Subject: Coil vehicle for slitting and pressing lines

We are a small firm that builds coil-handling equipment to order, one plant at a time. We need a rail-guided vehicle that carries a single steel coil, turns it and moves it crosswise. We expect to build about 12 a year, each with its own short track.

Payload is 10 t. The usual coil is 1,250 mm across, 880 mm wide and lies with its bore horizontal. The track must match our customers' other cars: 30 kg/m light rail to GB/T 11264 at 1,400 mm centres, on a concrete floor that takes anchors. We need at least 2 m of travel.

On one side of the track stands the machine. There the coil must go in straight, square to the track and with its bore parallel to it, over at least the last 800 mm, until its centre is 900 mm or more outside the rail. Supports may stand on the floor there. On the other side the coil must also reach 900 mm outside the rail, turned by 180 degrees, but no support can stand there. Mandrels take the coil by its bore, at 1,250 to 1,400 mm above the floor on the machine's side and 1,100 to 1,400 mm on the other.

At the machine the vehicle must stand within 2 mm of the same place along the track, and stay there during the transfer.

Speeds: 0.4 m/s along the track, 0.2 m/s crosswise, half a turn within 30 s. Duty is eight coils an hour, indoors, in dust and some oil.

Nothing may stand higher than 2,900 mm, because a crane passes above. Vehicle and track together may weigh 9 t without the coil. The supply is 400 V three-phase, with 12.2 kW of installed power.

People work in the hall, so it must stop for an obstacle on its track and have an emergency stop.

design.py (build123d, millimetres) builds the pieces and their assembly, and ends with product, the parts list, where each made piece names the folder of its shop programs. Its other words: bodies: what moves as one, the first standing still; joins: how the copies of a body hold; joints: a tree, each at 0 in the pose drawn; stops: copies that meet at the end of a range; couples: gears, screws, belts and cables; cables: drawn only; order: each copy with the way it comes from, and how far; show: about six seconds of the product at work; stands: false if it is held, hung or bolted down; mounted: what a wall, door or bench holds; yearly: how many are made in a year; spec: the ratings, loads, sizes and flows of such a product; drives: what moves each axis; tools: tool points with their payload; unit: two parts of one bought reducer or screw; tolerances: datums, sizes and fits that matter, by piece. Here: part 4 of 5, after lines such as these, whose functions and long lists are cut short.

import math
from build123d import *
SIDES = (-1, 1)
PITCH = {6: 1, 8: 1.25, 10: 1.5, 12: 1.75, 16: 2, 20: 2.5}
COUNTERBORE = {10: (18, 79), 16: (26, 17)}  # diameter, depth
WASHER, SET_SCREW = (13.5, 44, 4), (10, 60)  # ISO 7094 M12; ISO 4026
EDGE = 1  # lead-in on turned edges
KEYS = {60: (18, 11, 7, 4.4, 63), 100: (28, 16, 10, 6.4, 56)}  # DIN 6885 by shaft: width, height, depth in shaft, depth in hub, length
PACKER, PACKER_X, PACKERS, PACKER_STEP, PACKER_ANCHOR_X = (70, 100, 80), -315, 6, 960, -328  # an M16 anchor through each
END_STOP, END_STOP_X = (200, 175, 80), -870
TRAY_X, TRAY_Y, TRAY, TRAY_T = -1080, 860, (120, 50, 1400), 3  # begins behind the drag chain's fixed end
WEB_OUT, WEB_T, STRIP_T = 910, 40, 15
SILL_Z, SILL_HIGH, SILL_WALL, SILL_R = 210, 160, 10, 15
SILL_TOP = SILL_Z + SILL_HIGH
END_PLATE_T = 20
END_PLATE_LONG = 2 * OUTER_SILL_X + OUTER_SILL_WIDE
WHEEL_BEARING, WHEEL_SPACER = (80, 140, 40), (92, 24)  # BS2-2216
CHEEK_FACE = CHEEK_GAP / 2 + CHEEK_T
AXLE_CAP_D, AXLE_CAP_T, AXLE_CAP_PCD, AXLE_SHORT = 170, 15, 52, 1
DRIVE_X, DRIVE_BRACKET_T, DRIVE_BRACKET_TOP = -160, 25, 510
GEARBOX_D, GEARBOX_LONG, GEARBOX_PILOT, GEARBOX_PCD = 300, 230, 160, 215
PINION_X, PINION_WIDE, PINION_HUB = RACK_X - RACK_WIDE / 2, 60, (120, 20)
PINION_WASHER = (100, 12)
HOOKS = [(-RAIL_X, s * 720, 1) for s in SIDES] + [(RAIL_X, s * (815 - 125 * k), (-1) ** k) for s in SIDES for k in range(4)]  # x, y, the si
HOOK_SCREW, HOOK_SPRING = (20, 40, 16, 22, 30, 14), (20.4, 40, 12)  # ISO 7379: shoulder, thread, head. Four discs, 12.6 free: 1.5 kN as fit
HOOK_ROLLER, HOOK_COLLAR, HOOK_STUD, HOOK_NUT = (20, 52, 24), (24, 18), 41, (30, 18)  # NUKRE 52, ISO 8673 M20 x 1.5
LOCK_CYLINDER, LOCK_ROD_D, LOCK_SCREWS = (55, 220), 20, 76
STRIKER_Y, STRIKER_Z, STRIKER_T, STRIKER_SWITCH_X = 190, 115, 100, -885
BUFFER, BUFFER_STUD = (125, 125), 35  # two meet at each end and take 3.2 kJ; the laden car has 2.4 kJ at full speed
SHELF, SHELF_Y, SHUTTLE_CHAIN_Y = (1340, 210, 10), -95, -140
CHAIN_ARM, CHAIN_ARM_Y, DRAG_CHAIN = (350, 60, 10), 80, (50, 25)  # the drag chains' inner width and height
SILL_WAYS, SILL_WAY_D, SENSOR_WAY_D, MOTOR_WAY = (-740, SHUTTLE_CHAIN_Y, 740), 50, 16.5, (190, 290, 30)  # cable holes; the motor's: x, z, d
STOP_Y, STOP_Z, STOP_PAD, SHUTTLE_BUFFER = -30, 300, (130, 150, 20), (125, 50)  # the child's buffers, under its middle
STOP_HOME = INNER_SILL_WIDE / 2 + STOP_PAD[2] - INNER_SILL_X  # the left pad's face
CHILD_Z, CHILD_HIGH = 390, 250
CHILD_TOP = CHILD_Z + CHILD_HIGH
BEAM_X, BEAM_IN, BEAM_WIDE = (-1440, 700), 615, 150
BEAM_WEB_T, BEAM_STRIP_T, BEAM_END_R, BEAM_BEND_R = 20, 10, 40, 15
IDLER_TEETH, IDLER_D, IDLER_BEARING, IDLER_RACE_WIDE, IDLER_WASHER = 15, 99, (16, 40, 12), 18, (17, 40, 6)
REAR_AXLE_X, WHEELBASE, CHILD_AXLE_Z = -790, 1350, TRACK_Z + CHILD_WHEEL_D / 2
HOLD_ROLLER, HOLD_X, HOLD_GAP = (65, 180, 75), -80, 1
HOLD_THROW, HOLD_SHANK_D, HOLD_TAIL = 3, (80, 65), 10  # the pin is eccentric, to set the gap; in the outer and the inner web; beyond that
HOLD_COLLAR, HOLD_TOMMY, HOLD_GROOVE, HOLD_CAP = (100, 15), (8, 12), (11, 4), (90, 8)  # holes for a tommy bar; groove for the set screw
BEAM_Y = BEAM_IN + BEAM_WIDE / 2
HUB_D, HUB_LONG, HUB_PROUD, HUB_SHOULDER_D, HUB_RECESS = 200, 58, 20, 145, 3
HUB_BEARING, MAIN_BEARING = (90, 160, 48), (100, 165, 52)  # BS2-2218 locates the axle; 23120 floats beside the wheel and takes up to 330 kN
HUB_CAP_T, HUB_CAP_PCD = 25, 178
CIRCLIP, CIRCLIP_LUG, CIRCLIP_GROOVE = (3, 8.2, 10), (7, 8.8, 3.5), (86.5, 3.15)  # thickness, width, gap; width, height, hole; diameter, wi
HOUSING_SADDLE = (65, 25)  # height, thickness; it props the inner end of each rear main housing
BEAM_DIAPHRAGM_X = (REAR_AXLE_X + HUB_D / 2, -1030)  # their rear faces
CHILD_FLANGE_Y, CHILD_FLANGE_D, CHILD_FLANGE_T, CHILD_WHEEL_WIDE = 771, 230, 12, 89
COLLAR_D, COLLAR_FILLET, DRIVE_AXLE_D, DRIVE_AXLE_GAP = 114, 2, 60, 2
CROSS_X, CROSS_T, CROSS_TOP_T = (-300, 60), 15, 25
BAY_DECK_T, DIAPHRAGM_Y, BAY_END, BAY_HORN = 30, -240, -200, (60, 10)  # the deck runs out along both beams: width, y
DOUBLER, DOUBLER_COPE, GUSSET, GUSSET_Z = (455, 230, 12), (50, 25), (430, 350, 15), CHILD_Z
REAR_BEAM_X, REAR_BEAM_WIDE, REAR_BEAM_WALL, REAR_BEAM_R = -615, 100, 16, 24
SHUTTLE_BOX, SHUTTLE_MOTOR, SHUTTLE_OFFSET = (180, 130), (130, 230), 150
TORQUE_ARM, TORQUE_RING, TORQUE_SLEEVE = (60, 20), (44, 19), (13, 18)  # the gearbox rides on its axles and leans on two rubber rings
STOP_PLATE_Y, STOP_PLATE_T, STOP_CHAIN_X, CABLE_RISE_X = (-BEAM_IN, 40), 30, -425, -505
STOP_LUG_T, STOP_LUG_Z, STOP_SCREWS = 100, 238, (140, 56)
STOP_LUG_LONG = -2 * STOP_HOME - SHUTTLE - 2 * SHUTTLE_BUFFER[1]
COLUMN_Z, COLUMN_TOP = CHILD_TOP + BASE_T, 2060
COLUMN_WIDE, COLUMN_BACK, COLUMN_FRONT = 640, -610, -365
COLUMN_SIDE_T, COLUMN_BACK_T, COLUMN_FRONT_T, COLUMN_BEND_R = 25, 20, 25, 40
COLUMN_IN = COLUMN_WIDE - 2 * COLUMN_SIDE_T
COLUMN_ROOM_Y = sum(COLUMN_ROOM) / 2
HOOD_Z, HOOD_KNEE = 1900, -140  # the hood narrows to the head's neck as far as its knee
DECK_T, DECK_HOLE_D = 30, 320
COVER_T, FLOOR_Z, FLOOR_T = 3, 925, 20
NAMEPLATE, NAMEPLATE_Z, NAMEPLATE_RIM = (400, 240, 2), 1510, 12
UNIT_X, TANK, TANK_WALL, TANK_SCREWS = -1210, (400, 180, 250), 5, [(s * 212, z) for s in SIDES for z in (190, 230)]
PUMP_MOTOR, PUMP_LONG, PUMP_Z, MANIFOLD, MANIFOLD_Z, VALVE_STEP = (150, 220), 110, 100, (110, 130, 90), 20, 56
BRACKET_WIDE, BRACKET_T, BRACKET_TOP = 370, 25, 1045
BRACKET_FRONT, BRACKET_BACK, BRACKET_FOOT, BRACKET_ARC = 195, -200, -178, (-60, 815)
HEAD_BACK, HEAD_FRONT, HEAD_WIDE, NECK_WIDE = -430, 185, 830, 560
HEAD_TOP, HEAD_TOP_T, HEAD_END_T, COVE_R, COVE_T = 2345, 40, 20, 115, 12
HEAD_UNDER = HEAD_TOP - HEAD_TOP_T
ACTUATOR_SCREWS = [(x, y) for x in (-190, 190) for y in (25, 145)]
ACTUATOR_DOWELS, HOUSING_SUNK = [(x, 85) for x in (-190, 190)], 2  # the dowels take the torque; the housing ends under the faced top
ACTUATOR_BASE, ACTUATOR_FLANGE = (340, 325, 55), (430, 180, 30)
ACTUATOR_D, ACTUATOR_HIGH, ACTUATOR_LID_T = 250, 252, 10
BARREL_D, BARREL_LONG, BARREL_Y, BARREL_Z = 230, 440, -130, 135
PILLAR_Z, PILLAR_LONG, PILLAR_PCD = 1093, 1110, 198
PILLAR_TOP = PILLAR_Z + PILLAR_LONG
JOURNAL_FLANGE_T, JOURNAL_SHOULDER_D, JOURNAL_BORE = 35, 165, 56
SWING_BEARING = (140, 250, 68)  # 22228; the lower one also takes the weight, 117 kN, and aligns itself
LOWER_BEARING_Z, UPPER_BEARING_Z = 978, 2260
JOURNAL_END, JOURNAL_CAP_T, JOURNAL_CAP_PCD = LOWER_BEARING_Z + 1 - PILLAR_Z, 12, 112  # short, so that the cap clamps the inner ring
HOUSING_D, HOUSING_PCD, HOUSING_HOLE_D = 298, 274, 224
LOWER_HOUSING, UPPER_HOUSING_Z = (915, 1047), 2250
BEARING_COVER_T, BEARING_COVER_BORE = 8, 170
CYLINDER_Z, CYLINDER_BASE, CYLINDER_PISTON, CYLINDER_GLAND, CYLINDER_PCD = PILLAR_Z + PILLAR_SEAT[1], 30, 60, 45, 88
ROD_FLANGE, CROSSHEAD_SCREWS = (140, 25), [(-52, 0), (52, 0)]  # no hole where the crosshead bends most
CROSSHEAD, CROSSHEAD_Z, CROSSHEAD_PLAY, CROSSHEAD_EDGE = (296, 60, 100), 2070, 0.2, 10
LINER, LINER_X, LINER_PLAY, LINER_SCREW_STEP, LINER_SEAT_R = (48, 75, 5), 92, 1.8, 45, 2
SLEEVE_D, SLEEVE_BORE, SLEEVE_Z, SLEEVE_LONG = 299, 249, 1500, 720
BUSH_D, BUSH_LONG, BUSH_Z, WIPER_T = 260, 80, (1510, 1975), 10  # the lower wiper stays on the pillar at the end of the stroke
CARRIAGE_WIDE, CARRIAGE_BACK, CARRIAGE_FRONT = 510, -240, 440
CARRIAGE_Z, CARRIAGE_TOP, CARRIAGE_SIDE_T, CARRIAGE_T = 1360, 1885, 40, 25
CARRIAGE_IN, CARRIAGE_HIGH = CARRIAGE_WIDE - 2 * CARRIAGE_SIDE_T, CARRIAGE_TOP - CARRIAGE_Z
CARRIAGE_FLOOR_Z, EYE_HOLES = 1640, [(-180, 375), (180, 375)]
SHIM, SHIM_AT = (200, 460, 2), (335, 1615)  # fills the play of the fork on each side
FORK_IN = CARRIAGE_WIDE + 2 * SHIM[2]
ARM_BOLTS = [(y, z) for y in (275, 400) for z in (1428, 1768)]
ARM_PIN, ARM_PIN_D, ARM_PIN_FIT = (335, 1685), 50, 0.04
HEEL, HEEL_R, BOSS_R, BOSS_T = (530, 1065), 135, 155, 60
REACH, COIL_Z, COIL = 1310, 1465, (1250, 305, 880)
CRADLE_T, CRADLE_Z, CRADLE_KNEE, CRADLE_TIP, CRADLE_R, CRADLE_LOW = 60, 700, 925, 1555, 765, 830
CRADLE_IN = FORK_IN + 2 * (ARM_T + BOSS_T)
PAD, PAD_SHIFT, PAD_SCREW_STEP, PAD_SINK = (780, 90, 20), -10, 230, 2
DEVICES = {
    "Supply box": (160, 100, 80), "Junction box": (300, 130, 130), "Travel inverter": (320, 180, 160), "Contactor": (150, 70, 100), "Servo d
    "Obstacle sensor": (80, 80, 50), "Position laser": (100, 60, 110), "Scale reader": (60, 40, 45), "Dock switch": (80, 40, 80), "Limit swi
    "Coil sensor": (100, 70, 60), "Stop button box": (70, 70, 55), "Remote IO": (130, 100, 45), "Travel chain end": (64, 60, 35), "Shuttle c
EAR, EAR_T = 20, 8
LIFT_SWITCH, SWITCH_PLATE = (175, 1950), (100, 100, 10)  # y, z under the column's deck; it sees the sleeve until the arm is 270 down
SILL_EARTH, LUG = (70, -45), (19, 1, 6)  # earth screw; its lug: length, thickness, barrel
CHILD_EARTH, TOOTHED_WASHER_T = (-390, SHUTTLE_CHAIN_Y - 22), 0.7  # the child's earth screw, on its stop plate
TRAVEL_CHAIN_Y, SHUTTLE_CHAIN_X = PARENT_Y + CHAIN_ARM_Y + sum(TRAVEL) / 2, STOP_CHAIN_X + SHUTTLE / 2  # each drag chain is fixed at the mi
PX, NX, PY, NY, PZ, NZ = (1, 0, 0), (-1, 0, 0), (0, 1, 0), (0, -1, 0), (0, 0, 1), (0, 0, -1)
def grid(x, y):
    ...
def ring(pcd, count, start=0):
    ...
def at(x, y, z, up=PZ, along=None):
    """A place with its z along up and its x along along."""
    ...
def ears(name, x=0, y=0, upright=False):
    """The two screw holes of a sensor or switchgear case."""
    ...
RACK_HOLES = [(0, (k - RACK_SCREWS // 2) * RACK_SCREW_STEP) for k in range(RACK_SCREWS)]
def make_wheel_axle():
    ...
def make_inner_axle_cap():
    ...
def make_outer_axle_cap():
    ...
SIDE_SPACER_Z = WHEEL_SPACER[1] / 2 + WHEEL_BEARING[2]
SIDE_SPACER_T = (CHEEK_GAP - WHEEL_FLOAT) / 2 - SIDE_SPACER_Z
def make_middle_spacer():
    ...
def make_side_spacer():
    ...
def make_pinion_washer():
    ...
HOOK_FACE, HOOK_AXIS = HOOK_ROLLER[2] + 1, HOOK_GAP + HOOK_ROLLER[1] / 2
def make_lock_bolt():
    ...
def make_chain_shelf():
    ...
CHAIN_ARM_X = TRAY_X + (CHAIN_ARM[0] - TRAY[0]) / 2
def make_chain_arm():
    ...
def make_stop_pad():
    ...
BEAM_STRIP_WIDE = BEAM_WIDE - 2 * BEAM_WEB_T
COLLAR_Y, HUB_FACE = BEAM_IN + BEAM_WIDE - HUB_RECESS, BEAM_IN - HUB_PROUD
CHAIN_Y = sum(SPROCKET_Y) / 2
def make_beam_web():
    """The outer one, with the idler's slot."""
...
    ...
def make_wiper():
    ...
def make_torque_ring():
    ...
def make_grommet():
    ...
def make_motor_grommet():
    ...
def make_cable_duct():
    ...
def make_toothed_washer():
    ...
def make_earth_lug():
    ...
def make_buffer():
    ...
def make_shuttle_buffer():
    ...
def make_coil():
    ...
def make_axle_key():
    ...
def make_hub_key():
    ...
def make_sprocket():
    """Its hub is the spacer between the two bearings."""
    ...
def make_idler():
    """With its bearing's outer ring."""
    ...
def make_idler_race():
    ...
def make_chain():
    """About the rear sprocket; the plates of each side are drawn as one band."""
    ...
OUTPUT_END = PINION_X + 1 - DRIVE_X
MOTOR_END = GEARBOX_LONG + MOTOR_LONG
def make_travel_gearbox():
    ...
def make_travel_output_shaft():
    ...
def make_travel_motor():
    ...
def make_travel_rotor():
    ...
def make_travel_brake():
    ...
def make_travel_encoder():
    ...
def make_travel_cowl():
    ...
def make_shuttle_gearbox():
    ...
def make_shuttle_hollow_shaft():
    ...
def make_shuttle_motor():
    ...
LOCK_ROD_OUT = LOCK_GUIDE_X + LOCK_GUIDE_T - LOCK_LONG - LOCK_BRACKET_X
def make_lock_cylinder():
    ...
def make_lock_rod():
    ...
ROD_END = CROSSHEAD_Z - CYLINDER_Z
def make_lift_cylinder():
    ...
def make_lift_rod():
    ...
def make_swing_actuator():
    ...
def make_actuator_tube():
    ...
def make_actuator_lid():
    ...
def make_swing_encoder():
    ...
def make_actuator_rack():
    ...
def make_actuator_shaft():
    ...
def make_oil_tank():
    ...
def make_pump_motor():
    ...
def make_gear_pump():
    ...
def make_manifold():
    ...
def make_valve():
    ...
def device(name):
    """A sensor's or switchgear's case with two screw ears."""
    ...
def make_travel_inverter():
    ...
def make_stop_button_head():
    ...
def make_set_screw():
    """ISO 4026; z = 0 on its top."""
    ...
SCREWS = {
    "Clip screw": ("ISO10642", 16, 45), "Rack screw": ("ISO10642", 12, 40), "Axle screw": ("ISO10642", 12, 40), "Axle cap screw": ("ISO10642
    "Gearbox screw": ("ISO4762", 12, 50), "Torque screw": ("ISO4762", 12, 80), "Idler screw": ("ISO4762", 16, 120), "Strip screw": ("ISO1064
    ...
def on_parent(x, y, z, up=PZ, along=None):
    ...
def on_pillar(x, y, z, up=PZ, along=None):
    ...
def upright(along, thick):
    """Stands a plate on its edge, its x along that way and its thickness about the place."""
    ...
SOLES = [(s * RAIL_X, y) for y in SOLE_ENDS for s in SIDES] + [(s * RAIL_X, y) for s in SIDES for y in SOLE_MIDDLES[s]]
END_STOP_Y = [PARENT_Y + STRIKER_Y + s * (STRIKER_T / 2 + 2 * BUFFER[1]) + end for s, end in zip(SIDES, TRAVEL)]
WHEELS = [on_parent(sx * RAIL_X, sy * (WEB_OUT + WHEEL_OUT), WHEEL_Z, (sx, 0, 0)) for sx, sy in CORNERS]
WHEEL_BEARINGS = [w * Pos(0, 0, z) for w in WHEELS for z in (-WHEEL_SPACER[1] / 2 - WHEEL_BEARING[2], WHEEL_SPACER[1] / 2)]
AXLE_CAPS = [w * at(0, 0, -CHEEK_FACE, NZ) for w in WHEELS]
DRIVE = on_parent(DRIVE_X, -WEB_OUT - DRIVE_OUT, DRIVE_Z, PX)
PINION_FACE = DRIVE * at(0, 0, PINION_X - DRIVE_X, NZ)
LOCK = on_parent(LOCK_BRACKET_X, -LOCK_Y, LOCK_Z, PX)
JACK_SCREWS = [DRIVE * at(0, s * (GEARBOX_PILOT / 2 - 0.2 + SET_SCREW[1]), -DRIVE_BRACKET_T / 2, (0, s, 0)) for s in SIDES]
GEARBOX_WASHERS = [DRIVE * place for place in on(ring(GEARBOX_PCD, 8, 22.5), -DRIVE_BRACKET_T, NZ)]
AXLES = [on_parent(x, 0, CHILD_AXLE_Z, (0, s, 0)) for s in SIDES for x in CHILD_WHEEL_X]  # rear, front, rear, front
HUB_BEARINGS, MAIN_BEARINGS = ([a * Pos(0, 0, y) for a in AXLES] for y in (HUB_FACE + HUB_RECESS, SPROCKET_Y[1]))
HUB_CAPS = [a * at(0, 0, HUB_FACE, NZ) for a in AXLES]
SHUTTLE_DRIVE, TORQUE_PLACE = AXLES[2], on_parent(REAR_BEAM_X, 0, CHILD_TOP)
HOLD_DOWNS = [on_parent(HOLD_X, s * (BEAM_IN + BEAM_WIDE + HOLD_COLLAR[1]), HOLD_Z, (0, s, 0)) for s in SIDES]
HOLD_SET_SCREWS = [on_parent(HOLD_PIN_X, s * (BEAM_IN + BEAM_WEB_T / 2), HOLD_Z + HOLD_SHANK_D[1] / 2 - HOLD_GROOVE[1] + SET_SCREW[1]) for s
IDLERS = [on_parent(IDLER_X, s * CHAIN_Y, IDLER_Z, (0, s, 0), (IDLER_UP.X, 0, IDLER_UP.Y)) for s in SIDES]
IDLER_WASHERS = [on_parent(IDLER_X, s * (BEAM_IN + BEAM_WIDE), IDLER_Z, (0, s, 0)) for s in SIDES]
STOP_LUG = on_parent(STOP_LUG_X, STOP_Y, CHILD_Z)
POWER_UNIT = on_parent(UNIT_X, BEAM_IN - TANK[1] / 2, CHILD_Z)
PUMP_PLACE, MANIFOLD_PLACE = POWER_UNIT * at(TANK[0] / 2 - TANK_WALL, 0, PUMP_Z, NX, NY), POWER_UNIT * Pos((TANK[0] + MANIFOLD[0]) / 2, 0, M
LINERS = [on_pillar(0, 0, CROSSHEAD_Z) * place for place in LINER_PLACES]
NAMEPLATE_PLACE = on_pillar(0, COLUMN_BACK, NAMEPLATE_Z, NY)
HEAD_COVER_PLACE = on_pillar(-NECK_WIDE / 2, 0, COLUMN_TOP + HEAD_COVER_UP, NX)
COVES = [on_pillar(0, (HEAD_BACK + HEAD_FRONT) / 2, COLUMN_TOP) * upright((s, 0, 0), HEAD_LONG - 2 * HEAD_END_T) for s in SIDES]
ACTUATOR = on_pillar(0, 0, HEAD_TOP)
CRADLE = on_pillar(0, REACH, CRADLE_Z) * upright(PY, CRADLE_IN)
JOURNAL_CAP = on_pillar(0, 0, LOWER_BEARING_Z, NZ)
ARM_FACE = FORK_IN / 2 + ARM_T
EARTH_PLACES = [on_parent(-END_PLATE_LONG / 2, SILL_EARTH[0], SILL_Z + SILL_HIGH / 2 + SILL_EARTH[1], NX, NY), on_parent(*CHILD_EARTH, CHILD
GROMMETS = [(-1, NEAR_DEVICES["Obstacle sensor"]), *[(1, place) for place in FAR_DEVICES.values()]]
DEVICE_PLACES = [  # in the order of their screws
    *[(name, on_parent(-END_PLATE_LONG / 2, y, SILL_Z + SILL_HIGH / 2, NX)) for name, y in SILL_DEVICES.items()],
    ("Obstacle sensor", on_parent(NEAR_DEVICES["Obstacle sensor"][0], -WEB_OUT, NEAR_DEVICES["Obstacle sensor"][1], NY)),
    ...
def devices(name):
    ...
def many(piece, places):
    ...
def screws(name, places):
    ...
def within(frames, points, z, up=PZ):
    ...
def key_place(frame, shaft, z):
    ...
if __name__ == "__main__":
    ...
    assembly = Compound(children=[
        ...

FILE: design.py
        on_parent(0, SHELF_Y, SILL_Z - SHELF[2]) * make_chain_shelf(),  # Chain shelf-1
        on_parent(CHAIN_ARM_X, CHAIN_ARM_Y, SILL_TOP) * make_chain_arm(),  # Chain arm-1
        *many(make_stop_pad(), [on_parent(s * (STOP_PAD[2] - STOP_HOME), STOP_Y, SILL_TOP - STOP_PAD[1] / 2, (-s, 0, 0)) for s in SIDES]),  # Stop pad
        *many(make_buffer(), [on_parent(END_STOP_X, STRIKER_Y + s * STRIKER_T / 2, STRIKER_Z, (0, s, 0)) for s in SIDES] + [at(END_STOP_X, y, STRIKER_Z, (0, -s, 0)) for s, y in zip(SIDES, END_STOP_Y)]),  # Buffer
        *many(make_parent_wheel(), WHEELS),  # Parent wheel
        *many(make_wheel_bearing_outer(), WHEEL_BEARINGS),  # Wheel bearing outer
        *many(make_wheel_bearing_inner(), WHEEL_BEARINGS),  # Wheel bearing inner
        *many(make_middle_spacer(), [w * Pos(0, 0, -WHEEL_SPACER[1] / 2) for w in WHEELS]),  # Middle spacer
        *many(make_side_spacer(), [w * Pos(0, 0, z) for w in WHEELS for z in (-SIDE_SPACER_Z - SIDE_SPACER_T, SIDE_SPACER_Z)]),  # Side spacer
        *many(make_wheel_axle(), WHEELS),  # Wheel axle
        *many(make_outer_axle_cap(), [w * Pos(0, 0, CHEEK_FACE) for w in WHEELS]),  # Outer axle cap
        *screws("Axle screw", [w * Pos(0, 0, CHEEK_FACE + AXLE_CAP_T) for w in WHEELS]),  # Axle screw
        *many(make_inner_axle_cap(), AXLE_CAPS),  # Inner axle cap
        *screws("Axle cap screw", within(AXLE_CAPS, ring(AXLE_CAP_PCD, 4, 45), AXLE_CAP_T)),  # Axle cap screw
        DRIVE * make_travel_gearbox(),  # Travel gearbox-1
        DRIVE * Rot(0, 0, 90) * make_travel_output_shaft(),  # Travel output shaft-1
        DRIVE * Rot(0, 0, -15) * make_travel_motor(),  # Travel motor-1
        DRIVE * make_travel_rotor(),  # Travel rotor-1
        DRIVE * Pos(0, 0, MOTOR_END) * make_travel_brake(),  # Travel brake-1
        DRIVE * Pos(0, 0, MOTOR_END + 75) * make_travel_encoder(),  # Travel encoder-1
        DRIVE * Pos(0, 0, MOTOR_END) * make_travel_cowl(),  # Travel cowl-1
        DRIVE * at(0, 0, PINION_X - DRIVE_X, along=PY) * make_pinion(),  # Pinion-1
        PINION_FACE * make_pinion_washer(),  # Pinion washer-1
        *screws("Pinion screw", [PINION_FACE * Pos(0, 0, PINION_WASHER[1])]),  # Pinion screw
        *many(make_washer(), [*GEARBOX_WASHERS, TORQUE_PLACE * Pos(0, 0, TORQUE_STACK)]),  # Washer
        *screws("Gearbox screw", [w * Pos(0, 0, WASHER[2]) for w in GEARBOX_WASHERS]),  # Gearbox screw
        *many(make_set_screw(), JACK_SCREWS + HOLD_SET_SCREWS),  # Set screw
        LOCK * make_lock_cylinder(),  # Lock cylinder-1
        LOCK * make_lock_rod(),  # Lock rod-1
        LOCK * Pos(0, 0, LOCK_ROD_OUT) * make_lock_bolt(),  # Lock bolt-1
        *many(make_grommet(), [on_parent(x, s * (WEB_OUT - END_PLATE_T), z, (0, -s, 0)) for s, (x, z) in GROMMETS]),  # Grommet
        on_parent(MOTOR_WAY[0], END_PLATE_T - WEB_OUT, MOTOR_WAY[1], PY) * make_motor_grommet(),  # Motor grommet-1
        *many(make_cable_duct(), [on_parent(-END_PLATE_LONG / 2, y, SILL_Z + SILL_HIGH / 2, PX) for y in SILL_WAYS]),  # Cable duct
        *many(make_earth_lug(), EARTH_PLACES),  # Earth lug
        *many(make_toothed_washer(), [place * Pos(0, 0, LUG[1]) for place in EARTH_PLACES]),  # Toothed washer
        *screws("Earth screw", [place * Pos(0, 0, LUG[1] + TOOTHED_WASHER_T) for place in EARTH_PLACES]),  # Earth screw
        *devices("Junction box"),  # Junction box
        dict(DEVICE_PLACES)["Travel inverter"] * make_travel_inverter(),  # Travel inverter-1
        *devices("Contactor"),  # Contactor
        *devices("Servo drive"),  # Servo drive
        *devices("Obstacle sensor"),  # Obstacle sensor
        *devices("Dock switch"),  # Dock switch
        *devices("Scale reader"),  # Scale reader
        *devices("Position laser"),  # Position laser
        *devices("Limit switch"),  # Limit switch
        *many(device("Travel chain end"), [dict(DEVICE_PLACES)["Travel chain end"], at(TRAY_X, TRAVEL_CHAIN_Y, 0)]),  # Travel chain end
        *devices("Shuttle chain end"),  # Shuttle chain end
        *screws("Device screw", within([LOCK], grid(LOCK_SCREWS, LOCK_SCREWS), -EAR_T, NZ) + [p for name, place in DEVICE_PLACES for p in within([place], ears(name), EAR_T)]),  # Device screw

        *many(make_beam_web(), [on_parent(0, s * (BEAM_IN + BEAM_WIDE - BEAM_WEB_T / 2), CHILD_Z) * upright(PX, BEAM_WEB_T) for s in SIDES]),  # Beam web
        on_parent(0, -BEAM_IN, CHILD_Z, NY) * make_near_beam_web(),  # Near beam web-1
        on_parent(0, BEAM_IN + BEAM_WEB_T, CHILD_Z, NY) * make_far_beam_web(),  # Far beam web-1
        *many(make_beam_top(), [on_parent(0, s * BEAM_Y, CHILD_Z) * upright(PX, BEAM_STRIP_WIDE) for s in SIDES]),  # Beam top
        *many(make_beam_bottom(), [on_parent(0, s * BEAM_Y, CHILD_Z) * upright(PX, BEAM_STRIP_WIDE) for s in SIDES]),  # Beam bottom
        *many(make_axle_housing(), [a * Pos(0, 0, HUB_FACE) for a in AXLES]),  # Axle housing
        *many(make_main_housing(), [a * at(0, 0, BEAM_IN + BEAM_WIDE, NZ) for a in AXLES]),  # Main housing
        *many(make_housing_saddle(), [on_parent(REAR_AXLE_X, s * (BEAM_IN + BEAM_WIDE - HUB_LONG + EDGE + HOUSING_SADDLE[1] / 2), CHILD_AXLE_Z) * upright(PX, HOUSING_SADDLE[1]) for s in SIDES]),  # Housing saddle
        *many(make_beam_diaphragm(), [on_parent(x, BEAM_Y, CHILD_AXLE_Z, PX) for x in BEAM_DIAPHRAGM_X]),  # Beam diaphragm
        on_parent(CROSS_MID, 0, CHILD_TOP - CROSS_TOP_T) * make_cross_beam_top(),  # Cross beam top-1
        on_parent(CROSS_MID, 0, CHILD_Z) * make_cross_beam_bottom(),  # Cross beam bottom-1
        *many(make_cross_beam_web(), [on_parent(CROSS_MID + s * (CROSS_WIDE - CROSS_T) / 2, 0, CHILD_AXLE_Z) * upright(PY, CROSS_T) for s in SIDES]),  # Cross beam web
        on_parent(CELL_X[1], 0, CELL_Z, PX) * make_slot_wall(),  # Slot wall-1
        on_parent(sum(CELL_X) / 2, DIAPHRAGM_Y, CELL_Z) * upright(PX, CROSS_T) * make_cell_diaphragm(),  # Cell diaphragm-1
        on_parent(BAY_MID, DIAPHRAGM_Y, BAY_Z) * upright(PX, CROSS_T) * make_bay_diaphragm(),  # Bay diaphragm-1
        on_parent(BAY_MID, 0, CHILD_TOP - BAY_DECK_T) * make_bay_deck(),  # Bay deck-1
        on_parent(CROSS_X[1], DOUBLER[0] / 2 - BEAM_IN, GUSSET_Z + GUSSET[2] + DOUBLER[1] / 2, PX) * make_beam_doubler(),  # Beam doubler-1
        *many(make_gusset(), [on_parent(CROSS_X[1], -BEAM_IN, GUSSET_Z), on_parent(CROSS_X[1], BEAM_IN, GUSSET_Z + GUSSET[2], NZ)]),  # Gusset
        on_parent(REAR_BEAM_X, 0, CHILD_AXLE_Z, along=PY) * make_rear_beam(),  # Rear beam-1
        on_parent(0, 0, CHILD_Z) * make_stop_plate(),  # Stop plate-1
        STOP_LUG * upright(PX, STOP_LUG_T) * make_stop_lug(),  # Stop lug-1
        *screws("Stop lug screw", within([STOP_LUG], grid(*STOP_SCREWS), STOP_PLATE_T)),  # Stop lug screw
        *many(make_shuttle_buffer(), [STOP_LUG * at(s * STOP_LUG_LONG / 2, 0, STOP_Z - CHILD_Z, (s, 0, 0)) for s in SIDES]),  # Shuttle buffer
        *many(make_hold_down_pin(), [h * Pos(-HOLD_THROW, 0, 0) for h in HOLD_DOWNS]),  # Hold-down pin
        *many(make_hold_down_cap(), [h * Pos(0, 0, HOLD_ROLLER[2]) for h in HOLD_DOWNS]),  # Hold-down cap
        *screws("Hold-down screw", [h * Pos(0, 0, HOLD_ROLLER[2] + HOLD_CAP[1]) for h in HOLD_DOWNS]),  # Hold-down screw
        *many(make_hold_down_race(), HOLD_DOWNS),  # Hold-down race
        *many(make_hold_down_roller(), HOLD_DOWNS),  # Hold-down roller
        *many(make_hub_bearing_outer(), HUB_BEARINGS),  # Hub bearing outer
        *many(make_hub_bearing_inner(), HUB_BEARINGS),  # Hub bearing inner
        *many(make_circlip(), [bearing * Pos(0, 0, -CIRCLIP[0]) for bearing in HUB_BEARINGS]),  # Circlip
        *many(make_main_bearing_outer(), MAIN_BEARINGS),  # Main bearing outer
        *many(make_main_bearing_inner(), MAIN_BEARINGS),  # Main bearing inner
        *many(make_open_hub_cap(), HUB_CAPS[::2]),  # Open hub cap
        *many(make_hub_cap(), HUB_CAPS[1::2]),  # Hub cap
        *screws("Hub cap screw", within(HUB_CAPS, ring(HUB_CAP_PCD, 4, 45), HUB_CAP_T)),  # Hub cap screw
        *many(make_drive_axle(), [a * Pos(0, 0, CHILD_FLANGE_Y) for a in AXLES[::2]]),  # Drive axle
        *many(make_front_axle(), [a * Pos(0, 0, CHILD_FLANGE_Y) for a in AXLES[1::2]]),  # Front axle
        *many(make_child_wheel(), [a * Pos(0, 0, CHILD_FLANGE_Y) for a in AXLES]),  # Child wheel
        *many(make_hub_key(), [key_place(a, MAIN_BEARING[0], y) for a in AXLES for y in HUB_KEY_Y]),  # Hub key
        *many(make_sprocket(), [a * Pos(0, 0, CHAIN_Y) for a in AXLES]),  # Sprocket
        *many(make_chain(), [on_parent(REAR_AXLE_X, s * CHAIN_Y, CHILD_AXLE_Z, NY) for s in SIDES]),  # Chain
        *many(make_idler(), IDLERS),  # Idler
        *many(make_idler_race(), IDLERS),  # Idler race
        *many(make_idler_spacer(), [idler * Pos(0, 0, IDLER_RACE_WIDE / 2) for idler in IDLERS]),  # Idler spacer
        *many(make_idler_nut(), [idler * at(0, 0, -IDLER_RACE_WIDE / 2, NZ) for idler in IDLERS]),  # Idler nut
        *many(make_idler_washer(), IDLER_WASHERS),  # Idler washer
        *screws("Idler screw", [washer * Pos(0, 0, IDLER_WASHER[2]) for washer in IDLER_WASHERS]),  # Idler screw
        *many(make_axle_key(), [key_place(a, DRIVE_AXLE_D, DRIVE_KEY_Y) for a in AXLES[::2]]),  # Axle key
        SHUTTLE_DRIVE * make_shuttle_gearbox(),  # Shuttle gearbox-1
        SHUTTLE_DRIVE * make_shuttle_hollow_shaft(),  # Shuttle hollow shaft-1
        SHUTTLE_DRIVE * Pos(0, -SHUTTLE_OFFSET, -SHUTTLE_BOX[1] / 2) * make_shuttle_motor(),  # Shuttle motor-1
        *many(make_torque_ring(), [TORQUE_PLACE * Pos(0, 0, z) for z in (0, TORQUE_STACK - TORQUE_RING[1])]),  # Torque ring
        TORQUE_PLACE * make_torque_sleeve(),  # Torque sleeve-1

        *screws("Torque screw", [TORQUE_PLACE * Pos(0, 0, TORQUE_STACK + WASHER[2])]),  # Torque screw

        on_pillar(0, 0, CHILD_TOP) * make_column_base(),  # Column base-1
        on_pillar((COLUMN_IN + COLUMN_SIDE_T) / 2, 0, COLUMN_Z) * upright(PY, COLUMN_SIDE_T) * make_column_side(),  # Column side-1
        on_pillar(-(COLUMN_IN + COLUMN_SIDE_T) / 2, 0, COLUMN_Z) * upright(PY, COLUMN_SIDE_T) * make_column_left_side(),  # Column left side-1
        on_pillar(0, 0, COLUMN_Z) * upright(PY, COLUMN_IN) * make_column_back(),  # Column back-1
        on_pillar(0, COLUMN_FRONT, COLUMN_Z, NY) * make_column_front(),  # Column front-1
        on_pillar(0, COLUMN_ROOM_Y, FLOOR_Z) * make_column_floor(),  # Column floor-1
        on_pillar(0, 0, COLUMN_TOP - DECK_T) * make_column_deck(),  # Column deck-1
        on_pillar(0, LIFT_SWITCH[0] + SWITCH_PLATE[2], LIFT_SWITCH[1], NY) * make_switch_plate(),  # Switch plate-1
        *many(make_hood_side(), [on_pillar(0, 0, COLUMN_TOP, NZ, NX), on_pillar(0, 0, HOOD_Z)]),  # Hood side
        *many(make_bracket_cheek(), [on_pillar(s * (BRACKET_IN + BRACKET_T) / 2, 0, COLUMN_Z) * upright(PY, BRACKET_T) for s in SIDES]),  # Bracket cheek
        on_pillar(0, 0, FLOOR_Z) * make_bracket_floor(),  # Bracket floor-1
        on_pillar(0, 0, BRACKET_TOP - BRACKET_T) * make_bracket_top(),  # Bracket top-1
        *many(make_bracket_end(), [on_pillar(0, y, (NECK_TOP + BRACKET_TOP - BRACKET_T) / 2, NY) for y in (BRACKET_BACK + BRACKET_T, BRACKET_FRONT)]),  # Bracket end
        on_pillar(0, 0, LOWER_HOUSING[0]) * make_lower_housing(),  # Lower housing-1
        *many(make_head_end(), [on_pillar(0, y, COLUMN_TOP, NY) for y in (HEAD_BACK + HEAD_END_T, HEAD_FRONT)]),  # Head end
        COVES[0] * make_left_head_cove(),  # Left head cove-1
        COVES[1] * make_head_cove(),  # Head cove-1
        on_pillar(0, 0, HEAD_UNDER) * make_head_top(),  # Head top-1
        on_pillar(0, 0, UPPER_HOUSING_Z) * make_upper_housing(),  # Upper housing-1
        HEAD_COVER_PLACE * make_head_cover(),  # Head cover-1
        NAMEPLATE_PLACE * make_nameplate(),  # Nameplate-1
        *screws("Cover screw", within([NAMEPLATE_PLACE], NAMEPLATE_HOLES, NAMEPLATE[2]) + within([HEAD_COVER_PLACE], HEAD_COVER_HOLES, COVER_T)),  # Cover screw
        *devices("Remote IO"),  # Remote IO
        *devices("Stop button box"),  # Stop button box
        dict(DEVICE_PLACES)["Stop button box"] * Pos(0, 0, DEVICES["Stop button box"][2]) * make_stop_button_head(),  # Stop button head-1
        POWER_UNIT * make_oil_tank(),  # Oil tank-1
        PUMP_PLACE * Pos(0, 0, PUMP_LONG) * make_pump_motor(),  # Pump motor-1
        PUMP_PLACE * make_gear_pump(),  # Gear pump-1
        MANIFOLD_PLACE * make_manifold(),  # Manifold-1
        MANIFOLD_PLACE * Pos(-VALVE_STEP / 2, 0, MANIFOLD[2]) * make_valve(),  # Lift valve-1
        MANIFOLD_PLACE * Pos(VALVE_STEP / 2, 0, MANIFOLD[2]) * make_valve(),  # Swing valve-1
        *screws("Tank screw", [POWER_UNIT * at(x, TANK[1] / 2 - EAR_T, z, NY) for x, z in TANK_SCREWS]),  # Tank screw

        *many(make_swing_bearing_outer(), [on_pillar(0, 0, z) for z in (LOWER_BEARING_Z, UPPER_BEARING_Z)]),  # Swing bearing outer
        *many(make_swing_bearing_inner(), [on_pillar(0, 0, z) for z in (LOWER_BEARING_Z, UPPER_BEARING_Z)]),  # Swing bearing inner
        on_pillar(0, 0, LOWER_HOUSING[1]) * make_bearing_cover(),  # Bearing cover-1
        *screws("Bearing cover screw", within([on_pillar(0, 0, LOWER_HOUSING[1])], ring(HOUSING_PCD, 6), BEARING_COVER_T)),  # Bearing cover screw
        on_pillar(0, 0, PILLAR_Z) * make_pillar(),  # Pillar-1
        on_pillar(0, 0, PILLAR_Z) * make_lower_journal(),  # Lower journal-1
        JOURNAL_CAP * make_journal_cap(),  # Journal cap-1
        *screws("Journal cap screw", within([JOURNAL_CAP], ring(JOURNAL_CAP_PCD, 4), JOURNAL_CAP_T)),  # Journal cap screw
        on_pillar(0, 0, PILLAR_TOP) * make_upper_journal(),  # Upper journal-1
        *screws("Journal screw", within([on_pillar(0, 0, PILLAR_Z)], PILLAR_HOLES, COUNTERBORE[16][1] - JOURNAL_FLANGE_T, NZ)
                + within([on_pillar(0, 0, PILLAR_TOP)], PILLAR_HOLES, JOURNAL_FLANGE_T - COUNTERBORE[16][1])),  # Journal screw
        *many(make_dowel(), within([on_pillar(0, 0, PILLAR_TOP)], DOWEL_HOLES, JOURNAL_FLANGE_T) + within([ACTUATOR], ACTUATOR_DOWELS, ACTUATOR_FLANGE[2])),  # Dowel
        on_pillar(0, 0, CYLINDER_Z) * make_lift_cylinder(),  # Lift cylinder-1
        on_pillar(0, 0, CYLINDER_Z) * make_lift_rod(),  # Lift rod-1
        *screws("Cylinder screw", within([on_pillar(0, 0, 0)], ring(CYLINDER_PCD, 4, 45), CYLINDER_SCREW_Z, NZ)),  # Cylinder screw
        on_pillar(0, 0, CROSSHEAD_Z) * make_crosshead(),  # Crosshead-1
        *screws("Crosshead screw", within([on_pillar(0, 0, CROSSHEAD_Z)], CROSSHEAD_SCREWS, CROSSHEAD[2])),  # Crosshead screw
        *many(make_liner(), LINERS),  # Liner
        *screws("Liner screw", within(LINERS, LINER_HOLES, LINER[2] - EDGE)),  # Liner screw
        ACTUATOR * make_swing_actuator(),  # Swing actuator-1
        ACTUATOR * at(-BARREL_LONG / 2, BARREL_Y, BARREL_Z, NX) * make_actuator_tube(),  # Left actuator tube-1
        ACTUATOR * at(BARREL_LONG / 2, BARREL_Y, BARREL_Z, PX) * make_actuator_tube(),  # Right actuator tube-1
        ACTUATOR * Pos(0, 0, ACTUATOR_HIGH) * make_actuator_lid(),  # Actuator lid-1
        ACTUATOR * Pos(0, 0, ACTUATOR_HIGH) * make_swing_encoder(),  # Swing encoder-1
        ACTUATOR * at(0, BARREL_Y, BARREL_Z, PX) * make_actuator_rack(),  # Actuator rack-1
        ACTUATOR * make_actuator_shaft(),  # Actuator shaft-1
        *screws("Actuator screw", within([ACTUATOR], ACTUATOR_SCREWS, ACTUATOR_FLANGE[2])),  # Actuator screw

        on_pillar(0, 0, SLEEVE_Z) * make_sleeve(),  # Sleeve-1
        *many(make_bush(), [on_pillar(0, 0, z) for z in BUSH_Z]),  # Bush
        *many(make_wiper(), [on_pillar(0, 0, z) for z in (SLEEVE_Z, BUSH_Z[1] + BUSH_LONG)]),  # Wiper
        *many(make_carriage_side(), [on_pillar(s * (CARRIAGE_IN + CARRIAGE_SIDE_T) / 2, 0, CARRIAGE_Z) * upright(PY, CARRIAGE_SIDE_T) for s in SIDES]),  # Carriage side
        *many(make_carriage_end(), [on_pillar(0, y, CARRIAGE_Z + CARRIAGE_HIGH / 2, NY) for y in (CARRIAGE_ROOM[0], CARRIAGE_FRONT)]),  # Carriage end
        *many(make_carriage_deck(), [on_pillar(0, 0, z) for z in (CARRIAGE_FLOOR_Z, CARRIAGE_TOP - CARRIAGE_T)]),  # Carriage deck
        on_pillar(FORK_IN / 2, 0, CARRIAGE_TOP, PX) * make_right_arm_side(),  # Right arm side-1
        on_pillar(-ARM_FACE, 0, CARRIAGE_TOP, PX) * make_left_arm_side(),  # Left arm side-1
        on_pillar(0, CARRIAGE_FRONT, ARM_PLATE_MID, PY) * make_arm_plate(),  # Arm plate-1
        *many(make_arm_shim(), [on_pillar(x, *SHIM_AT, PX) for x in (-FORK_IN / 2, CARRIAGE_WIDE / 2)]),  # Arm shim
        *devices("Coil sensor"),  # Coil sensor
        *many(make_heel_boss(), [on_pillar(s * ARM_FACE, *HEEL, (s, 0, 0)) for s in SIDES]),  # Heel boss
        *many(make_cradle_cheek(), [on_pillar(s * (CRADLE_IN + CRADLE_T) / 2, *HEEL) * upright(PY, CRADLE_T) for s in SIDES]),  # Cradle cheek
        CRADLE * make_cradle_skin(),  # Cradle skin-1
        CRADLE * make_cradle_belly(),  # Cradle belly-1
        *many(make_cradle_pad(), [CRADLE * pad_place(s) for s in SIDES]),  # Cradle pad
        *screws("Pad screw", within([CRADLE * pad_place(s) for s in SIDES], PAD_HOLES, PAD[2] - PAD_SINK)),  # Pad screw
        *screws("Arm screw", [on_pillar(s * ARM_FACE, y, z, (s, 0, 0)) for s in SIDES for y, z in ARM_BOLTS]),  # Arm screw
        *many(make_arm_pin(), [on_pillar(s * (ARM_FACE - 5), *ARM_PIN, (s, 0, 0)) for s in SIDES]),  # Arm pin
        on_pillar(-COIL[2] / 2, REACH, COIL_Z, PX) * make_coil(),  # Coil-1
    ])


# ======== Product

def c(name, *numbers):
    """Copies of a piece by number."""
    return [f"{name}-{k}" for k in numbers]


def span(name, first, last):
    return c(name, *range(first, last + 1))


def one(*names):
    return [f"{name}-1" for name in names]


GREEN, BRIGHT, DARK = "#7d8a48 paint", "bright steel", "blackened steel"
S355, S235, C45, ALLOY = "structural steel S355", "mild steel S235", "steel C45", "alloy steel 42CrMo4"
MADE = {
    (S355, GREEN): [
        "Dock base", "Dock web", "Dock wedge", "Lock socket", "Socket rib", "End stop", "Channel web", "Channel flange", "Near end plate", "Far end plate",
        "Inner sill", "Left sill", "Right sill", "Cross member", "Brace", "Cheek", "Drive bracket", "Drive pad", "Hook seat", "Lock guide", "Lock bracket", "Striker", "Stop pad",
        "Beam web", "Near beam web", "Far beam web", "Beam top", "Beam bottom", "Axle housing", "Main housing", "Housing saddle", "Beam diaphragm", "Cross beam top", "Cross beam bottom", "Cross beam web",
        "Slot wall", "Cell diaphragm", "Bay diaphragm", "Bay deck", "Beam doubler", "Gusset", "Rear beam", "Stop plate", "Stop lug", "Column side",
        "Column left side", "Column back", "Column front", "Column floor", "Column deck", "Hood side", "Bracket cheek", "Bracket floor", "Bracket top", "Bracket end", "Lower housing",
        "Upper housing", "Head end", "Head top", "Sleeve", "Carriage side", "Carriage end", "Carriage deck", "Right arm side", "Left arm side",
        "Arm plate", "Heel boss", "Cradle cheek", "Cradle skin"],
    (S235, GREEN): ["Chain shelf", "Chain arm", "Head cove", "Left head cove", "Switch plate", "Head cover", "Bearing cover", "Journal cap", "Cradle belly",
                    "Inner axle cap", "Outer axle cap"],
    (S235, "#6b655c paint"): ["Rack bed", "Bed packer", "Cable tray"],
    (S355, "#4a433c paint"): ["Sole plate", "Sole packer", "Rail clip", "Rail hook"],
    ("wear steel 450 HB", GREEN): ["Dock strip", "Wear strip", "Top flange"],
    ("structural steel S690QL", GREEN): ["Column base"],  # its nose sees 320 MPa
    (C45, GREEN): ["Hub cap", "Open hub cap"],
    (C45, DARK): ["Middle spacer", "Side spacer", "Pinion washer", "Idler spacer", "Torque sleeve"],
    (S235, DARK): ["Arm shim", "Dock shim", "Hold-down cap"],
    (ALLOY, GREEN): ["Lower journal"],
    (ALLOY, DARK): ["Wheel axle", "Lock bolt", "Child wheel", "Drive axle", "Front axle", "Hold-down pin", "Upper journal", "Crosshead", "Arm pin"],
    (ALLOY, "chrome"): ["Pillar"],
    ("acetal (POM)", "black plastic"): ["Cradle pad"],
    ("aluminium 5052-H32", "#c0281e paint"): ["Nameplate"]}


def bought(name, finish, kg=None, material="steel", **more):
    return {"bought": name, "finish": finish, "material": material, **({"grams": round(kg * 1000)} if kg else {}), **more}


def thread(d, points, start, end, male=False, pitch=None):
    return [{"male": male, "d": d, "pitch": pitch or PITCH[d], "from": [x, y, start], "to": [x, y, end]} for x, y in points]


def switchgear(name, kg, finish="grey plastic"):
    return bought(name, finish, kg, "PA6")


AXIS = [(0, 0)]
TRAVEL_DRIVE = "planetary gearbox 48:1, splined shaft, with motor 5.5 kW, 36 N m, 400 V, 1450 rpm, spring brake 40 N m and absolute encoder"
SHUTTLE_DRIVE_NAME = "helical gearbox 80:1, hollow shaft 60, with torque arm, servo motor 2.2 kW, 10.5 N m, 400 V, 2000 rpm, brake 13 N m and absolute encoder"
SWING_DRIVE = "hydraulic rack and pinion rotary actuator, 180 degrees, piston 100, 15000 N m at 20 MPa, with cushions and absolute encoder"
LIFT_DRIVE = "hydraulic cylinder 125/80 x 400, 21 MPa, with rod flange, holding valve, swivel ports on a stem and stroke encoder"
LOCK_DRIVE = "electric linear actuator 24 V 60 W, 1000 N, stroke 80, self-locking, with two limit switches and potentiometer"
POWER_PACK = "compact hydraulic power unit with oil-immersed motor 400 V 4 kW S3, 11 l/min, 20 MPa, 11 l of oil, with filter, thermal cut-out at 80 C, relief valves (swing 20 MPa, lowering 6 MPa) and two proportional 4/3 valves 24 V"
STOP_BUTTON = "emergency stop button station, 40 mm head, twist release, 2 NC"
ROLLER = "sealed, greased spherical roller bearing {}, {} x {} x {}"
IDLER_NAME = "idler sprocket 12B-1, 15 teeth, with sealed ball bearing, bore 16, static rating 4.7 kN"
HOOK_ROLLER_NAME = "sealed stud track roller NUKRE 52 with eccentric collar, static rating 42 kN"
HOLD_ROLLER_NAME = "sealed yoke track roller NNTR 65 x 180 x 75, static rating 340 kN"
BOUGHT = {
    "Rail": bought("light rail 30 kg/m, GB/T 11264, 5080 long", "#5c4f46 steel"),
    "Rack": bought("gear rack module 10, 60 x 80, induction hardened", "#8c8478 steel", threads=thread(12, RACK_HOLES, 0, 25)),
    "Pinion": bought("spur gear module 10, 32 teeth, splined bore ISO 14 8 x 62 x 72, 8 holes 24, induction hardened", "#6f6658 steel"),
    "Scale": bought("self-adhesive position scale on steel tape, 30 wide", "#8c8478 steel"),
    "Parent wheel": bought("forged crane wheel 320, two flanges, for 60 rail head, tread hardened", "#857a6c steel"),
    **{f"{use} bearing {ring_}": bought(ROLLER.format(number, *size), "ground steel", kg * share, "bearing steel 100Cr6")
       for use, number, size, kg in (("Wheel", "BS2-2216-2RS", WHEEL_BEARING, 2.4), ("Hub", "BS2-2218-2RS", HUB_BEARING, 3.7),
                                     ("Main", "23120-2RS", MAIN_BEARING, 4.4), ("Swing", "22228-2CS", SWING_BEARING, 14))
       for ring_, share in (("inner", 0.65), ("outer", 0.35))},
    "Hook stud": bought(HOOK_ROLLER_NAME, "ground steel", 0.37, "bearing steel 100Cr6", threads=thread(20, AXIS, HOOK_FACE + HOOK_COLLAR[1], HOOK_FACE + HOOK_STUD, True, 1.5)),
    "Hook roller": bought(HOOK_ROLLER_NAME, "ground steel", 0.1, "bearing steel 100Cr6"),
    "Hook nut": bought("hexagon nut ISO 8673 M20 x 1.5, class 8", DARK, threads=thread(20, AXIS, 0, HOOK_NUT[1], pitch=1.5)),
    "Hold-down race": bought(HOLD_ROLLER_NAME, "ground steel", 7.3, "bearing steel 100Cr6"), "Hold-down roller": bought(HOLD_ROLLER_NAME, "ground steel", 3.9, "bearing steel 100Cr6"),
    "Hook screw": bought("shoulder screw 20 x 40, M16, ISO 7379, 12.9", DARK, threads=thread(HOOK_SCREW[2], AXIS, 0, -HOOK_SCREW[3], True)),
    "Hook spring": bought("stack of four disc springs DIN 2093 A, 40 x 20.4 x 2.25, 6500 N, free height 12.6", DARK, 0.066, "spring steel"),
    "Washer": bought("large plain washer ISO 7094 M12", DARK), "Idler washer": bought("heavy plain washer DIN 7349 M16", DARK),
    "Circlip": bought("shaft circlip DIN 471 90 x 3, groove 86.5 x 3.15", DARK, material="spring steel"),
    "Liner": bought("self-lubricating bronze wear plate 48 x 75 x 5, with graphite plugs", "bronze", material="phosphor bronze"),
    "Set screw": {"bought": "ISO4026 M{}x{}".format(*SET_SCREW), "finish": DARK}, "Idler nut": {"bought": "ISO4032 M16", "finish": DARK},
    "Bush": bought("filament-wound plain bush 240 x 260 x 80, PTFE lined, maintenance-free", "#3a3a34 plastic", 1.2, "phenolic laminate"),
    "Dowel": bought("hardened dowel pin with tapped end, ISO 8735, 20 m6 x 60", "ground steel", material="bearing steel 100Cr6"),
    "Wiper": bought("felt wiper ring 240 x 260 x 10, steel cased", "#b8b2a4 felt", 0.15, "felt"),
    "Torque ring": bought("rubber buffer ring 44 x 20 for the gearbox's torque arm", "black rubber", 0.03, "rubber NBR"),
    "Grommet": bought("push-in cable grommet for a 16.5 hole and a 6 cable", "black rubber", 0.005, "rubber EPDM"),
    "Motor grommet": bought("push-in cable grommet for a 30 hole and a 16 cable", "black rubber", 0.01, "rubber EPDM"),
    "Cable duct": bought("rubber hose 45 x 50, 225 long", "black rubber", 0.11, "rubber EPDM"),
    "Toothed washer": bought("toothed lock washer DIN 6797 A 6.4", "zinc steel"),
    "Earth lug": bought("crimp ring terminal M6, 6 mm2", "zinc steel", 0.003, "copper"),
    "Buffer": bought("cellular polyurethane crane buffer 125 x 125, 1.6 kJ, stud M12 x 35", "black rubber", 1, "TPU", threads=thread(12, AXIS, 0, -BUFFER_STUD, True)),
    "Shuttle buffer": bought("rubber crane buffer 125 x 50, 0.8 kJ, stud M12 x 35", "black rubber", 1.1, "rubber NR", threads=thread(12, AXIS, 0, -BUFFER_STUD, True)),
    **{name: bought("parallel key DIN 6885 A {0} x {1} x {4}".format(*KEYS[d]), BRIGHT, material=C45) for name, d in (("Axle key", DRIVE_AXLE_D), ("Hub key", MAIN_BEARING[0]))},
    "Sprocket": bought("sprocket 12B-1, 24 teeth, hub 126 x 64, bore 100 with keyway", DARK, material=C45),
    "Chain": bought("roller chain 12B-1, 166 pitches, with connecting link", DARK, 3.6),
    "Idler": bought(IDLER_NAME, DARK, 0.45, C45), "Idler race": bought(IDLER_NAME, "ground steel", 0.06, "bearing steel 100Cr6"),
    "Travel chain end": bought("plastic drag chain 25 x 50, R160, 1900 long, with its two end brackets", "black plastic", 0.7, "PA6"),
    "Shuttle chain end": bought("plastic drag chain 25 x 50, R70, 700 long, with its two end brackets", "black plastic", 0.3, "PA6"),
    "Travel gearbox": bought(TRAVEL_DRIVE, GREEN, 58, "cast iron", threads=thread(12, ring(GEARBOX_PCD, 8, 22.5), 0, 25)),
    "Travel output shaft": bought(TRAVEL_DRIVE, BRIGHT, 32, threads=thread(20, AXIS, OUTPUT_END, OUTPUT_END + 54)),
    "Travel motor": bought(TRAVEL_DRIVE, GREEN, 42), "Travel rotor": bought(TRAVEL_DRIVE, BRIGHT, 20),
    "Travel brake": bought(TRAVEL_DRIVE, DARK, 9), "Travel encoder": bought(TRAVEL_DRIVE, "black plastic", 0.5), "Travel cowl": bought(TRAVEL_DRIVE, GREEN, 2),
    "Shuttle gearbox": bought(SHUTTLE_DRIVE_NAME, GREEN, 18, "cast iron"), "Shuttle hollow shaft": bought(SHUTTLE_DRIVE_NAME, BRIGHT, 8), "Shuttle motor": bought(SHUTTLE_DRIVE_NAME, "black paint", 12),
    "Lock cylinder": bought(LOCK_DRIVE, "aluminium", 1.6, "aluminium"), "Lock rod": bought(LOCK_DRIVE, BRIGHT, 0.4, threads=thread(12, AXIS, LOCK_ROD_OUT, LOCK_ROD_OUT + 20, True)),
    "Lift cylinder": bought(LIFT_DRIVE, "black paint", 28, threads=thread(10, ring(CYLINDER_PCD, 4, 45), 0, 25)),
    "Lift rod": bought(LIFT_DRIVE, "chrome", 27, threads=thread(12, CROSSHEAD_SCREWS, ROD_END, ROD_END - ROD_FLANGE[1])),
    "Swing actuator": bought(SWING_DRIVE, GREEN, 165, "ductile iron"), "Actuator lid": bought(SWING_DRIVE, GREEN, 3.8),
    "Left actuator tube": bought(SWING_DRIVE, GREEN, 12), "Right actuator tube": bought(SWING_DRIVE, GREEN, 12),
    "Swing encoder": bought(SWING_DRIVE, "black plastic", 0.3), "Actuator rack": bought(SWING_DRIVE, BRIGHT, 34), "Actuator shaft": bought(SWING_DRIVE, BRIGHT, 41),
    "Oil tank": bought(POWER_PACK, "aluminium", 16, "aluminium"), "Pump motor": bought(POWER_PACK, BRIGHT, 20), "Gear pump": bought(POWER_PACK, "aluminium", 3.5),
    "Manifold": bought(POWER_PACK, "zinc steel", 9), "Lift valve": bought(POWER_PACK, "black paint", 2), "Swing valve": bought(POWER_PACK, "black paint", 2),
    "Supply box": switchgear("floor connector box with lockable isolator and fuses, 400 V 32 A and fieldbus, IP65", 1.2),
    "Junction box": switchgear("junction box IP65 with breakers, 24 V 240 W supply, two-channel safety relay and remote I/O", 5),
    "Travel inverter": bought("frequency inverter 400 V 7.5 kW, IP66, with finned heat sink, brake chopper, built-in braking resistor of 100 ohm, safe torque off and brake output", "aluminium", 8, "aluminium"),
    "Obstacle sensor": switchgear("radar obstacle sensor 24 V, 5 m", 0.4, "black plastic"),
    "Dock switch": switchgear("inductive proximity switch 80 x 80 x 40, 24 V, 50 mm range", 0.35, "black plastic"),
    "Scale reader": switchgear("optical scale reader 24 V", 0.2, "black plastic"),
    "Position laser": switchgear("laser distance sensor 24 V, 100 m", 0.8, "black plastic"),
    "Limit switch": switchgear("inductive safety limit switch 40 x 40 x 20, 24 V, 15 mm range", 0.1, "yellow plastic"),
    "Coil sensor": switchgear("3D time-of-flight sensor 24 V, for the coil's diameter and width", 0.6, "black plastic"),
    "Stop button box": switchgear(STOP_BUTTON, 0.2, "yellow plastic"), "Stop button head": switchgear(STOP_BUTTON, 0.03, "red plastic"),
    "Contactor": switchgear("enclosed motor starter IP65: safety contactor 400 V 18 A with motor breaker, coil 24 V", 1.2),
    "Remote IO": switchgear("fieldbus remote I/O IP67, 24 V, with two valve amplifiers, two encoder inputs and a sensor port", 0.7),
    "Servo drive": bought("servo drive 400 V 3 kW, 15 A peak, IP65, with brake chopper, built-in braking resistor of 200 ohm, safe torque off and brake output", "aluminium", 4, "aluminium"),
    "Coil": bought("steel strip coil 1250 x 880, bore 305", "polished steel", prop=True),
    **{name: {"bought": f"{kind} M{d}x{long}", "finish": DARK} for name, (kind, d, long) in SCREWS.items()},
    "Strip screw": {"bought": "{} M{}x{}".format(*SCREWS["Strip screw"]), "finish": GREEN},
    "Clip screw": bought("countersunk socket screw M16 x 45, 10.9, ISO 10642", DARK, threads=thread(16, AXIS, -9, -45, True)),
    "Arm screw": bought("countersunk socket screw M20 x 130, 10.9, ISO 10642", DARK, threads=thread(20, AXIS, -78, -130, True))}


def seams(copy, *others):
    return [[copy, other, "weld"] for group in others for other in ([group] if isinstance(group, str) else group)]


def put(copies, way=PZ, travel=300, **more):
    return {"put": [copies] if isinstance(copies, str) else copies, "from": list(way), "travel": travel, **more}


def along(copies, *moves):
    """Put in along several straight moves, given from the place outward."""
    return {"put": [copies] if isinstance(copies, str) else copies, "path": [list(m) for m in moves]}


def group(name, first, *steps):
    return {"group": name, "steps": [{"put": [first] if isinstance(first, str) else first}, *steps]}


def pair(name, k):
    return [f"{name} bearing outer-{k}", f"{name} bearing inner-{k}"]


def fitted(copy, way, travel=100):
    """A sensor, switchgear case or chain end, and then its two screws."""
    name, number = copy.rsplit("-", 1)
    k = [k for k, (which, _) in enumerate(DEVICE_PLACES) if which == name][int(number) - 1]
    return put([copy, *(["Stop button head-1"] if name == "Stop button box" else [])], way, travel), put(c("Device screw", 2 * k + 5, 2 * k + 6), way, travel)


def axle_in(k, side):
    """A child's axle, pressed in against an anvil on the bearing's inner ring, with its circlip and cap.

    A drive axle's cap is screwed on first, and the anvil reaches through it; the circlip waits on the stub, behind the anvil.
    """
    inward = (0, -side, 0)
    axle, circlip = put(f"@axle {k}", (0, side, 0), 800), put(f"Circlip-{k}", inward, 30)
    cap = [put(CHILD_CAPS[k - 1], inward, 30), put(span("Hub cap screw", 4 * k - 3, 4 * k), inward, 40)]
    return [*cap, circlip, {**axle, "aside": {f"Circlip-{k}": [0, -side * 200, 0]}}] if k % 2 else [axle, circlip, *cap]


WEBS, END_PLATES = c("Channel web", 1, 2), one("Near end plate", "Far end plate")
SILLS = [*c("Inner sill", 1, 2), *one("Left sill", "Right sill")]
COLUMN_SIDES, ARM_SIDES = one("Column left side", "Column side"), one("Left arm side", "Right arm side")
CHILD_AXLES = ["Drive axle-1", "Front axle-1", "Drive axle-2", "Front axle-2"]
CHILD_CAPS = ["Open hub cap-1", "Hub cap-1", "Open hub cap-2", "Hub cap-2"]
SOLE_PACKERS = span("Sole packer", 1, 2 * len(SOLES))
INNER_WEBS = one("Near beam web", "Far beam web")
TRAVEL_UNIT = one("Travel gearbox", "Travel output shaft", "Travel motor", "Travel rotor", "Travel brake", "Travel encoder", "Travel cowl")
SHUTTLE_UNIT = one("Shuttle gearbox", "Shuttle hollow shaft", "Shuttle motor")
POWER_UNIT_PARTS = one("Oil tank", "Pump motor", "Gear pump", "Manifold", "Lift valve", "Swing valve")
ACTUATOR_TUBES = one("Left actuator tube", "Right actuator tube")
ACTUATOR_CASE = one("Swing actuator", "Actuator lid", "Swing encoder") + ACTUATOR_TUBES

# MAG fillet and butt welds; each weldment is stress-relieved (the child's at 550 C at most), straightened and painted as one. The parent's wear strips and top flanges are welded on after stress relief and before boring. Cut holes are dressed to fit the tubes that are welded into them.
# Seats in a weldment have 3 of stock a side (the sleeve's, clear of the seams, 0.2), and are opened in line in the frame on a boring mill; their pieces list this as steps after welding
# The arm is shimmed and screwed to the carriage, and then the pins' holes are reamed and honed through both.
JOINS = [
    *[[f"Sole plate-{k // 2 + 1}", packer, "weld"] for k, packer in enumerate(SOLE_PACKERS)],
    *seams("Rack bed-1", span("Bed packer", 1, PACKERS)), ["Scale-1", "Rack bed-1", "glue"],
    *[j for k in range(1, 5) for j in seams(f"Dock web-{k}", f"Dock base-{(k + 1) // 2}", f"Dock wedge-{k}") + seams(f"Dock wedge-{k}", f"Dock base-{(k + 1) // 2}")],
    *seams("Dock web-1", "Dock web-2"), *seams("Dock web-3", "Dock web-4"),
    *seams("Lock socket-1", "Dock base-1", c("Socket rib", 1, 2)), *seams("Dock base-1", c("Socket rib", 1, 2)),
    *[j for k in (0, 1) for j in seams(WEBS[k], f"Channel flange-{k + 1}", f"Top flange-{k + 1}", span("Cheek", 4 * k + 1, 4 * k + 4))
      + seams(f"Channel flange-{k + 1}", f"Wear strip-{k + 1}", END_PLATES[k], SILLS) + seams(END_PLATES[k], SILLS, span("Cheek", 4 * k + 1, 4 * k + 4))],
    *[j for k in range(1, 5) for j in seams(f"Brace-{k}", f"Cross member-{(k + 1) // 2}", f"Inner sill-{2 - k % 2}")],
    *[j for k, (x, _, _) in enumerate(HOOKS, 1) for j in seams(f"Hook seat-{k}", SILLS[x > 0::2])], *[[f"Stop pad-{k}", f"Inner sill-{k}", "weld"] for k in (1, 2)],
    *seams(WEBS[0], one("Drive bracket", "Drive pad")), *seams("Near end plate-1", one("Drive bracket", "Lock guide", "Lock bracket")),
    *seams("Channel flange-1", one("Lock guide", "Lock bracket")), *seams("Left sill-1", one("Striker", "Chain arm")), *seams("Chain shelf-1", c("Inner sill", 1, 2)),
    *[[f"Wheel bearing outer-{k}", f"Parent wheel-{(k + 1) // 2}", "press"] for k in range(1, 9)],
    *[[f"Grommet-{k}", END_PLATES[s > 0], "press"] for k, (s, _) in enumerate(GROMMETS, 1)],
    ["Motor grommet-1", END_PLATES[0], "press"], *[[f"Cable duct-{k}", "Left sill-1", "press"] for k in (1, 2, 3)],
    *[j for k in (1, 2) for web, housing in ((INNER_WEBS[k - 1], "Axle housing"), (f"Beam web-{k}", "Main housing"))
      for j in seams(web, f"Beam top-{k}", f"Beam bottom-{k}", c(housing, 2 * k - 1, 2 * k))],
    *[j for k in (1, 2) for j in seams(f"Housing saddle-{k}", f"Main housing-{2 * k - 1}", f"Beam top-{k}") + seams(f"Beam diaphragm-{k}", "Far beam web-1", "Beam top-2", "Beam web-2")],
    *seams("Beam diaphragm-1", "Axle housing-3", "Main housing-3", "Housing saddle-2"),
    *[j for k in (1, 2) for j in seams(f"Cross beam web-{k}", one("Cross beam top", "Cross beam bottom"))
      + seams(INNER_WEBS[k - 1], c("Cross beam web", 1, 2), one("Cross beam top", "Cross beam bottom", "Rear beam"), f"Gusset-{k}")],
    *seams("Slot wall-1", one("Cross beam top", "Cross beam bottom")), *seams("Cell diaphragm-1", one("Slot wall", "Cross beam top", "Cross beam bottom")),
    *[j for plate_ in one("Stop plate", "Bay deck") for j in seams(plate_, one("Rear beam", "Cross beam web", "Near beam web", "Bay diaphragm"))],
    *seams("Bay diaphragm-1", one("Rear beam", "Cross beam web")),
    *seams("Cross beam web-2", "Beam doubler-1", c("Gusset", 1, 2)),
    *[[f"{name}-{k}", axle, "press"] for k, axle in enumerate(CHILD_AXLES, 1) for name in ("Hub bearing inner", "Main bearing inner", "Child wheel")],
    *[[f"Circlip-{k}", axle, "snap"] for k, axle in enumerate(CHILD_AXLES, 1)],
    *seams("Column base-1", one("Cross beam top", "Rear beam", "Bay deck", "Beam web", "Beam top", "Near beam web", "Column front", "Column back"), COLUMN_SIDES, c("Bracket cheek", 1, 2)),
    *[j for k, side in enumerate(COLUMN_SIDES, 1) for j in seams(side, one("Column back", "Column front", "Column floor", "Column deck")) + seams(f"Hood side-{k}", side, "Column deck-1", "Head end-2")],
    *seams("Column back-1", "Column floor-1"), *seams("Column deck-1", "Switch plate-1"), *seams("Column front-1", one("Column floor", "Column deck", "Bracket floor")),
    *[j for k in (1, 2) for j in seams(f"Bracket cheek-{k}", one("Column front", "Bracket floor", "Bracket top"), c("Bracket end", 1, 2))
      + seams(f"Bracket end-{k}", one("Bracket floor", "Bracket top"))],
    *seams("Lower housing-1", one("Bracket floor", "Bracket top")),
    *[j for wall in c("Head end", 1, 2) + one("Left head cove", "Head cove") for j in seams(wall, one("Column deck", "Head top"))],
    *[j for cove in one("Left head cove", "Head cove") for j in seams(cove, c("Head end", 1, 2))], *seams("Upper housing-1", "Head top-1"),

    ["Swing bearing outer-1", "Lower housing-1", "press"], ["Swing bearing inner-2", "Upper journal-1", "press"],
    *[[f"Dowel-{k}", "Pillar-1", "press"] for k in (1, 2)], *[[f"Dowel-{k}", "Head top-1", "press"] for k in (3, 4)],
    *[j for k in (1, 2) for j in seams(f"Carriage deck-{k}", "Sleeve-1", c("Carriage side", 1, 2), c("Carriage end", 1, 2)) + seams(f"Carriage side-{k}", c("Carriage end", 1, 2))],
    *[[f"{name}-{k}", "Sleeve-1", "press"] for name in ("Bush", "Wiper") for k in (1, 2)],
    *[j for k in (1, 2) for j in seams(ARM_SIDES[k - 1], "Arm plate-1", f"Heel boss-{k}") + seams(f"Cradle cheek-{k}", f"Heel boss-{k}", one("Cradle skin", "Cradle belly"))],
    *seams("Cradle skin-1", "Cradle belly-1"),
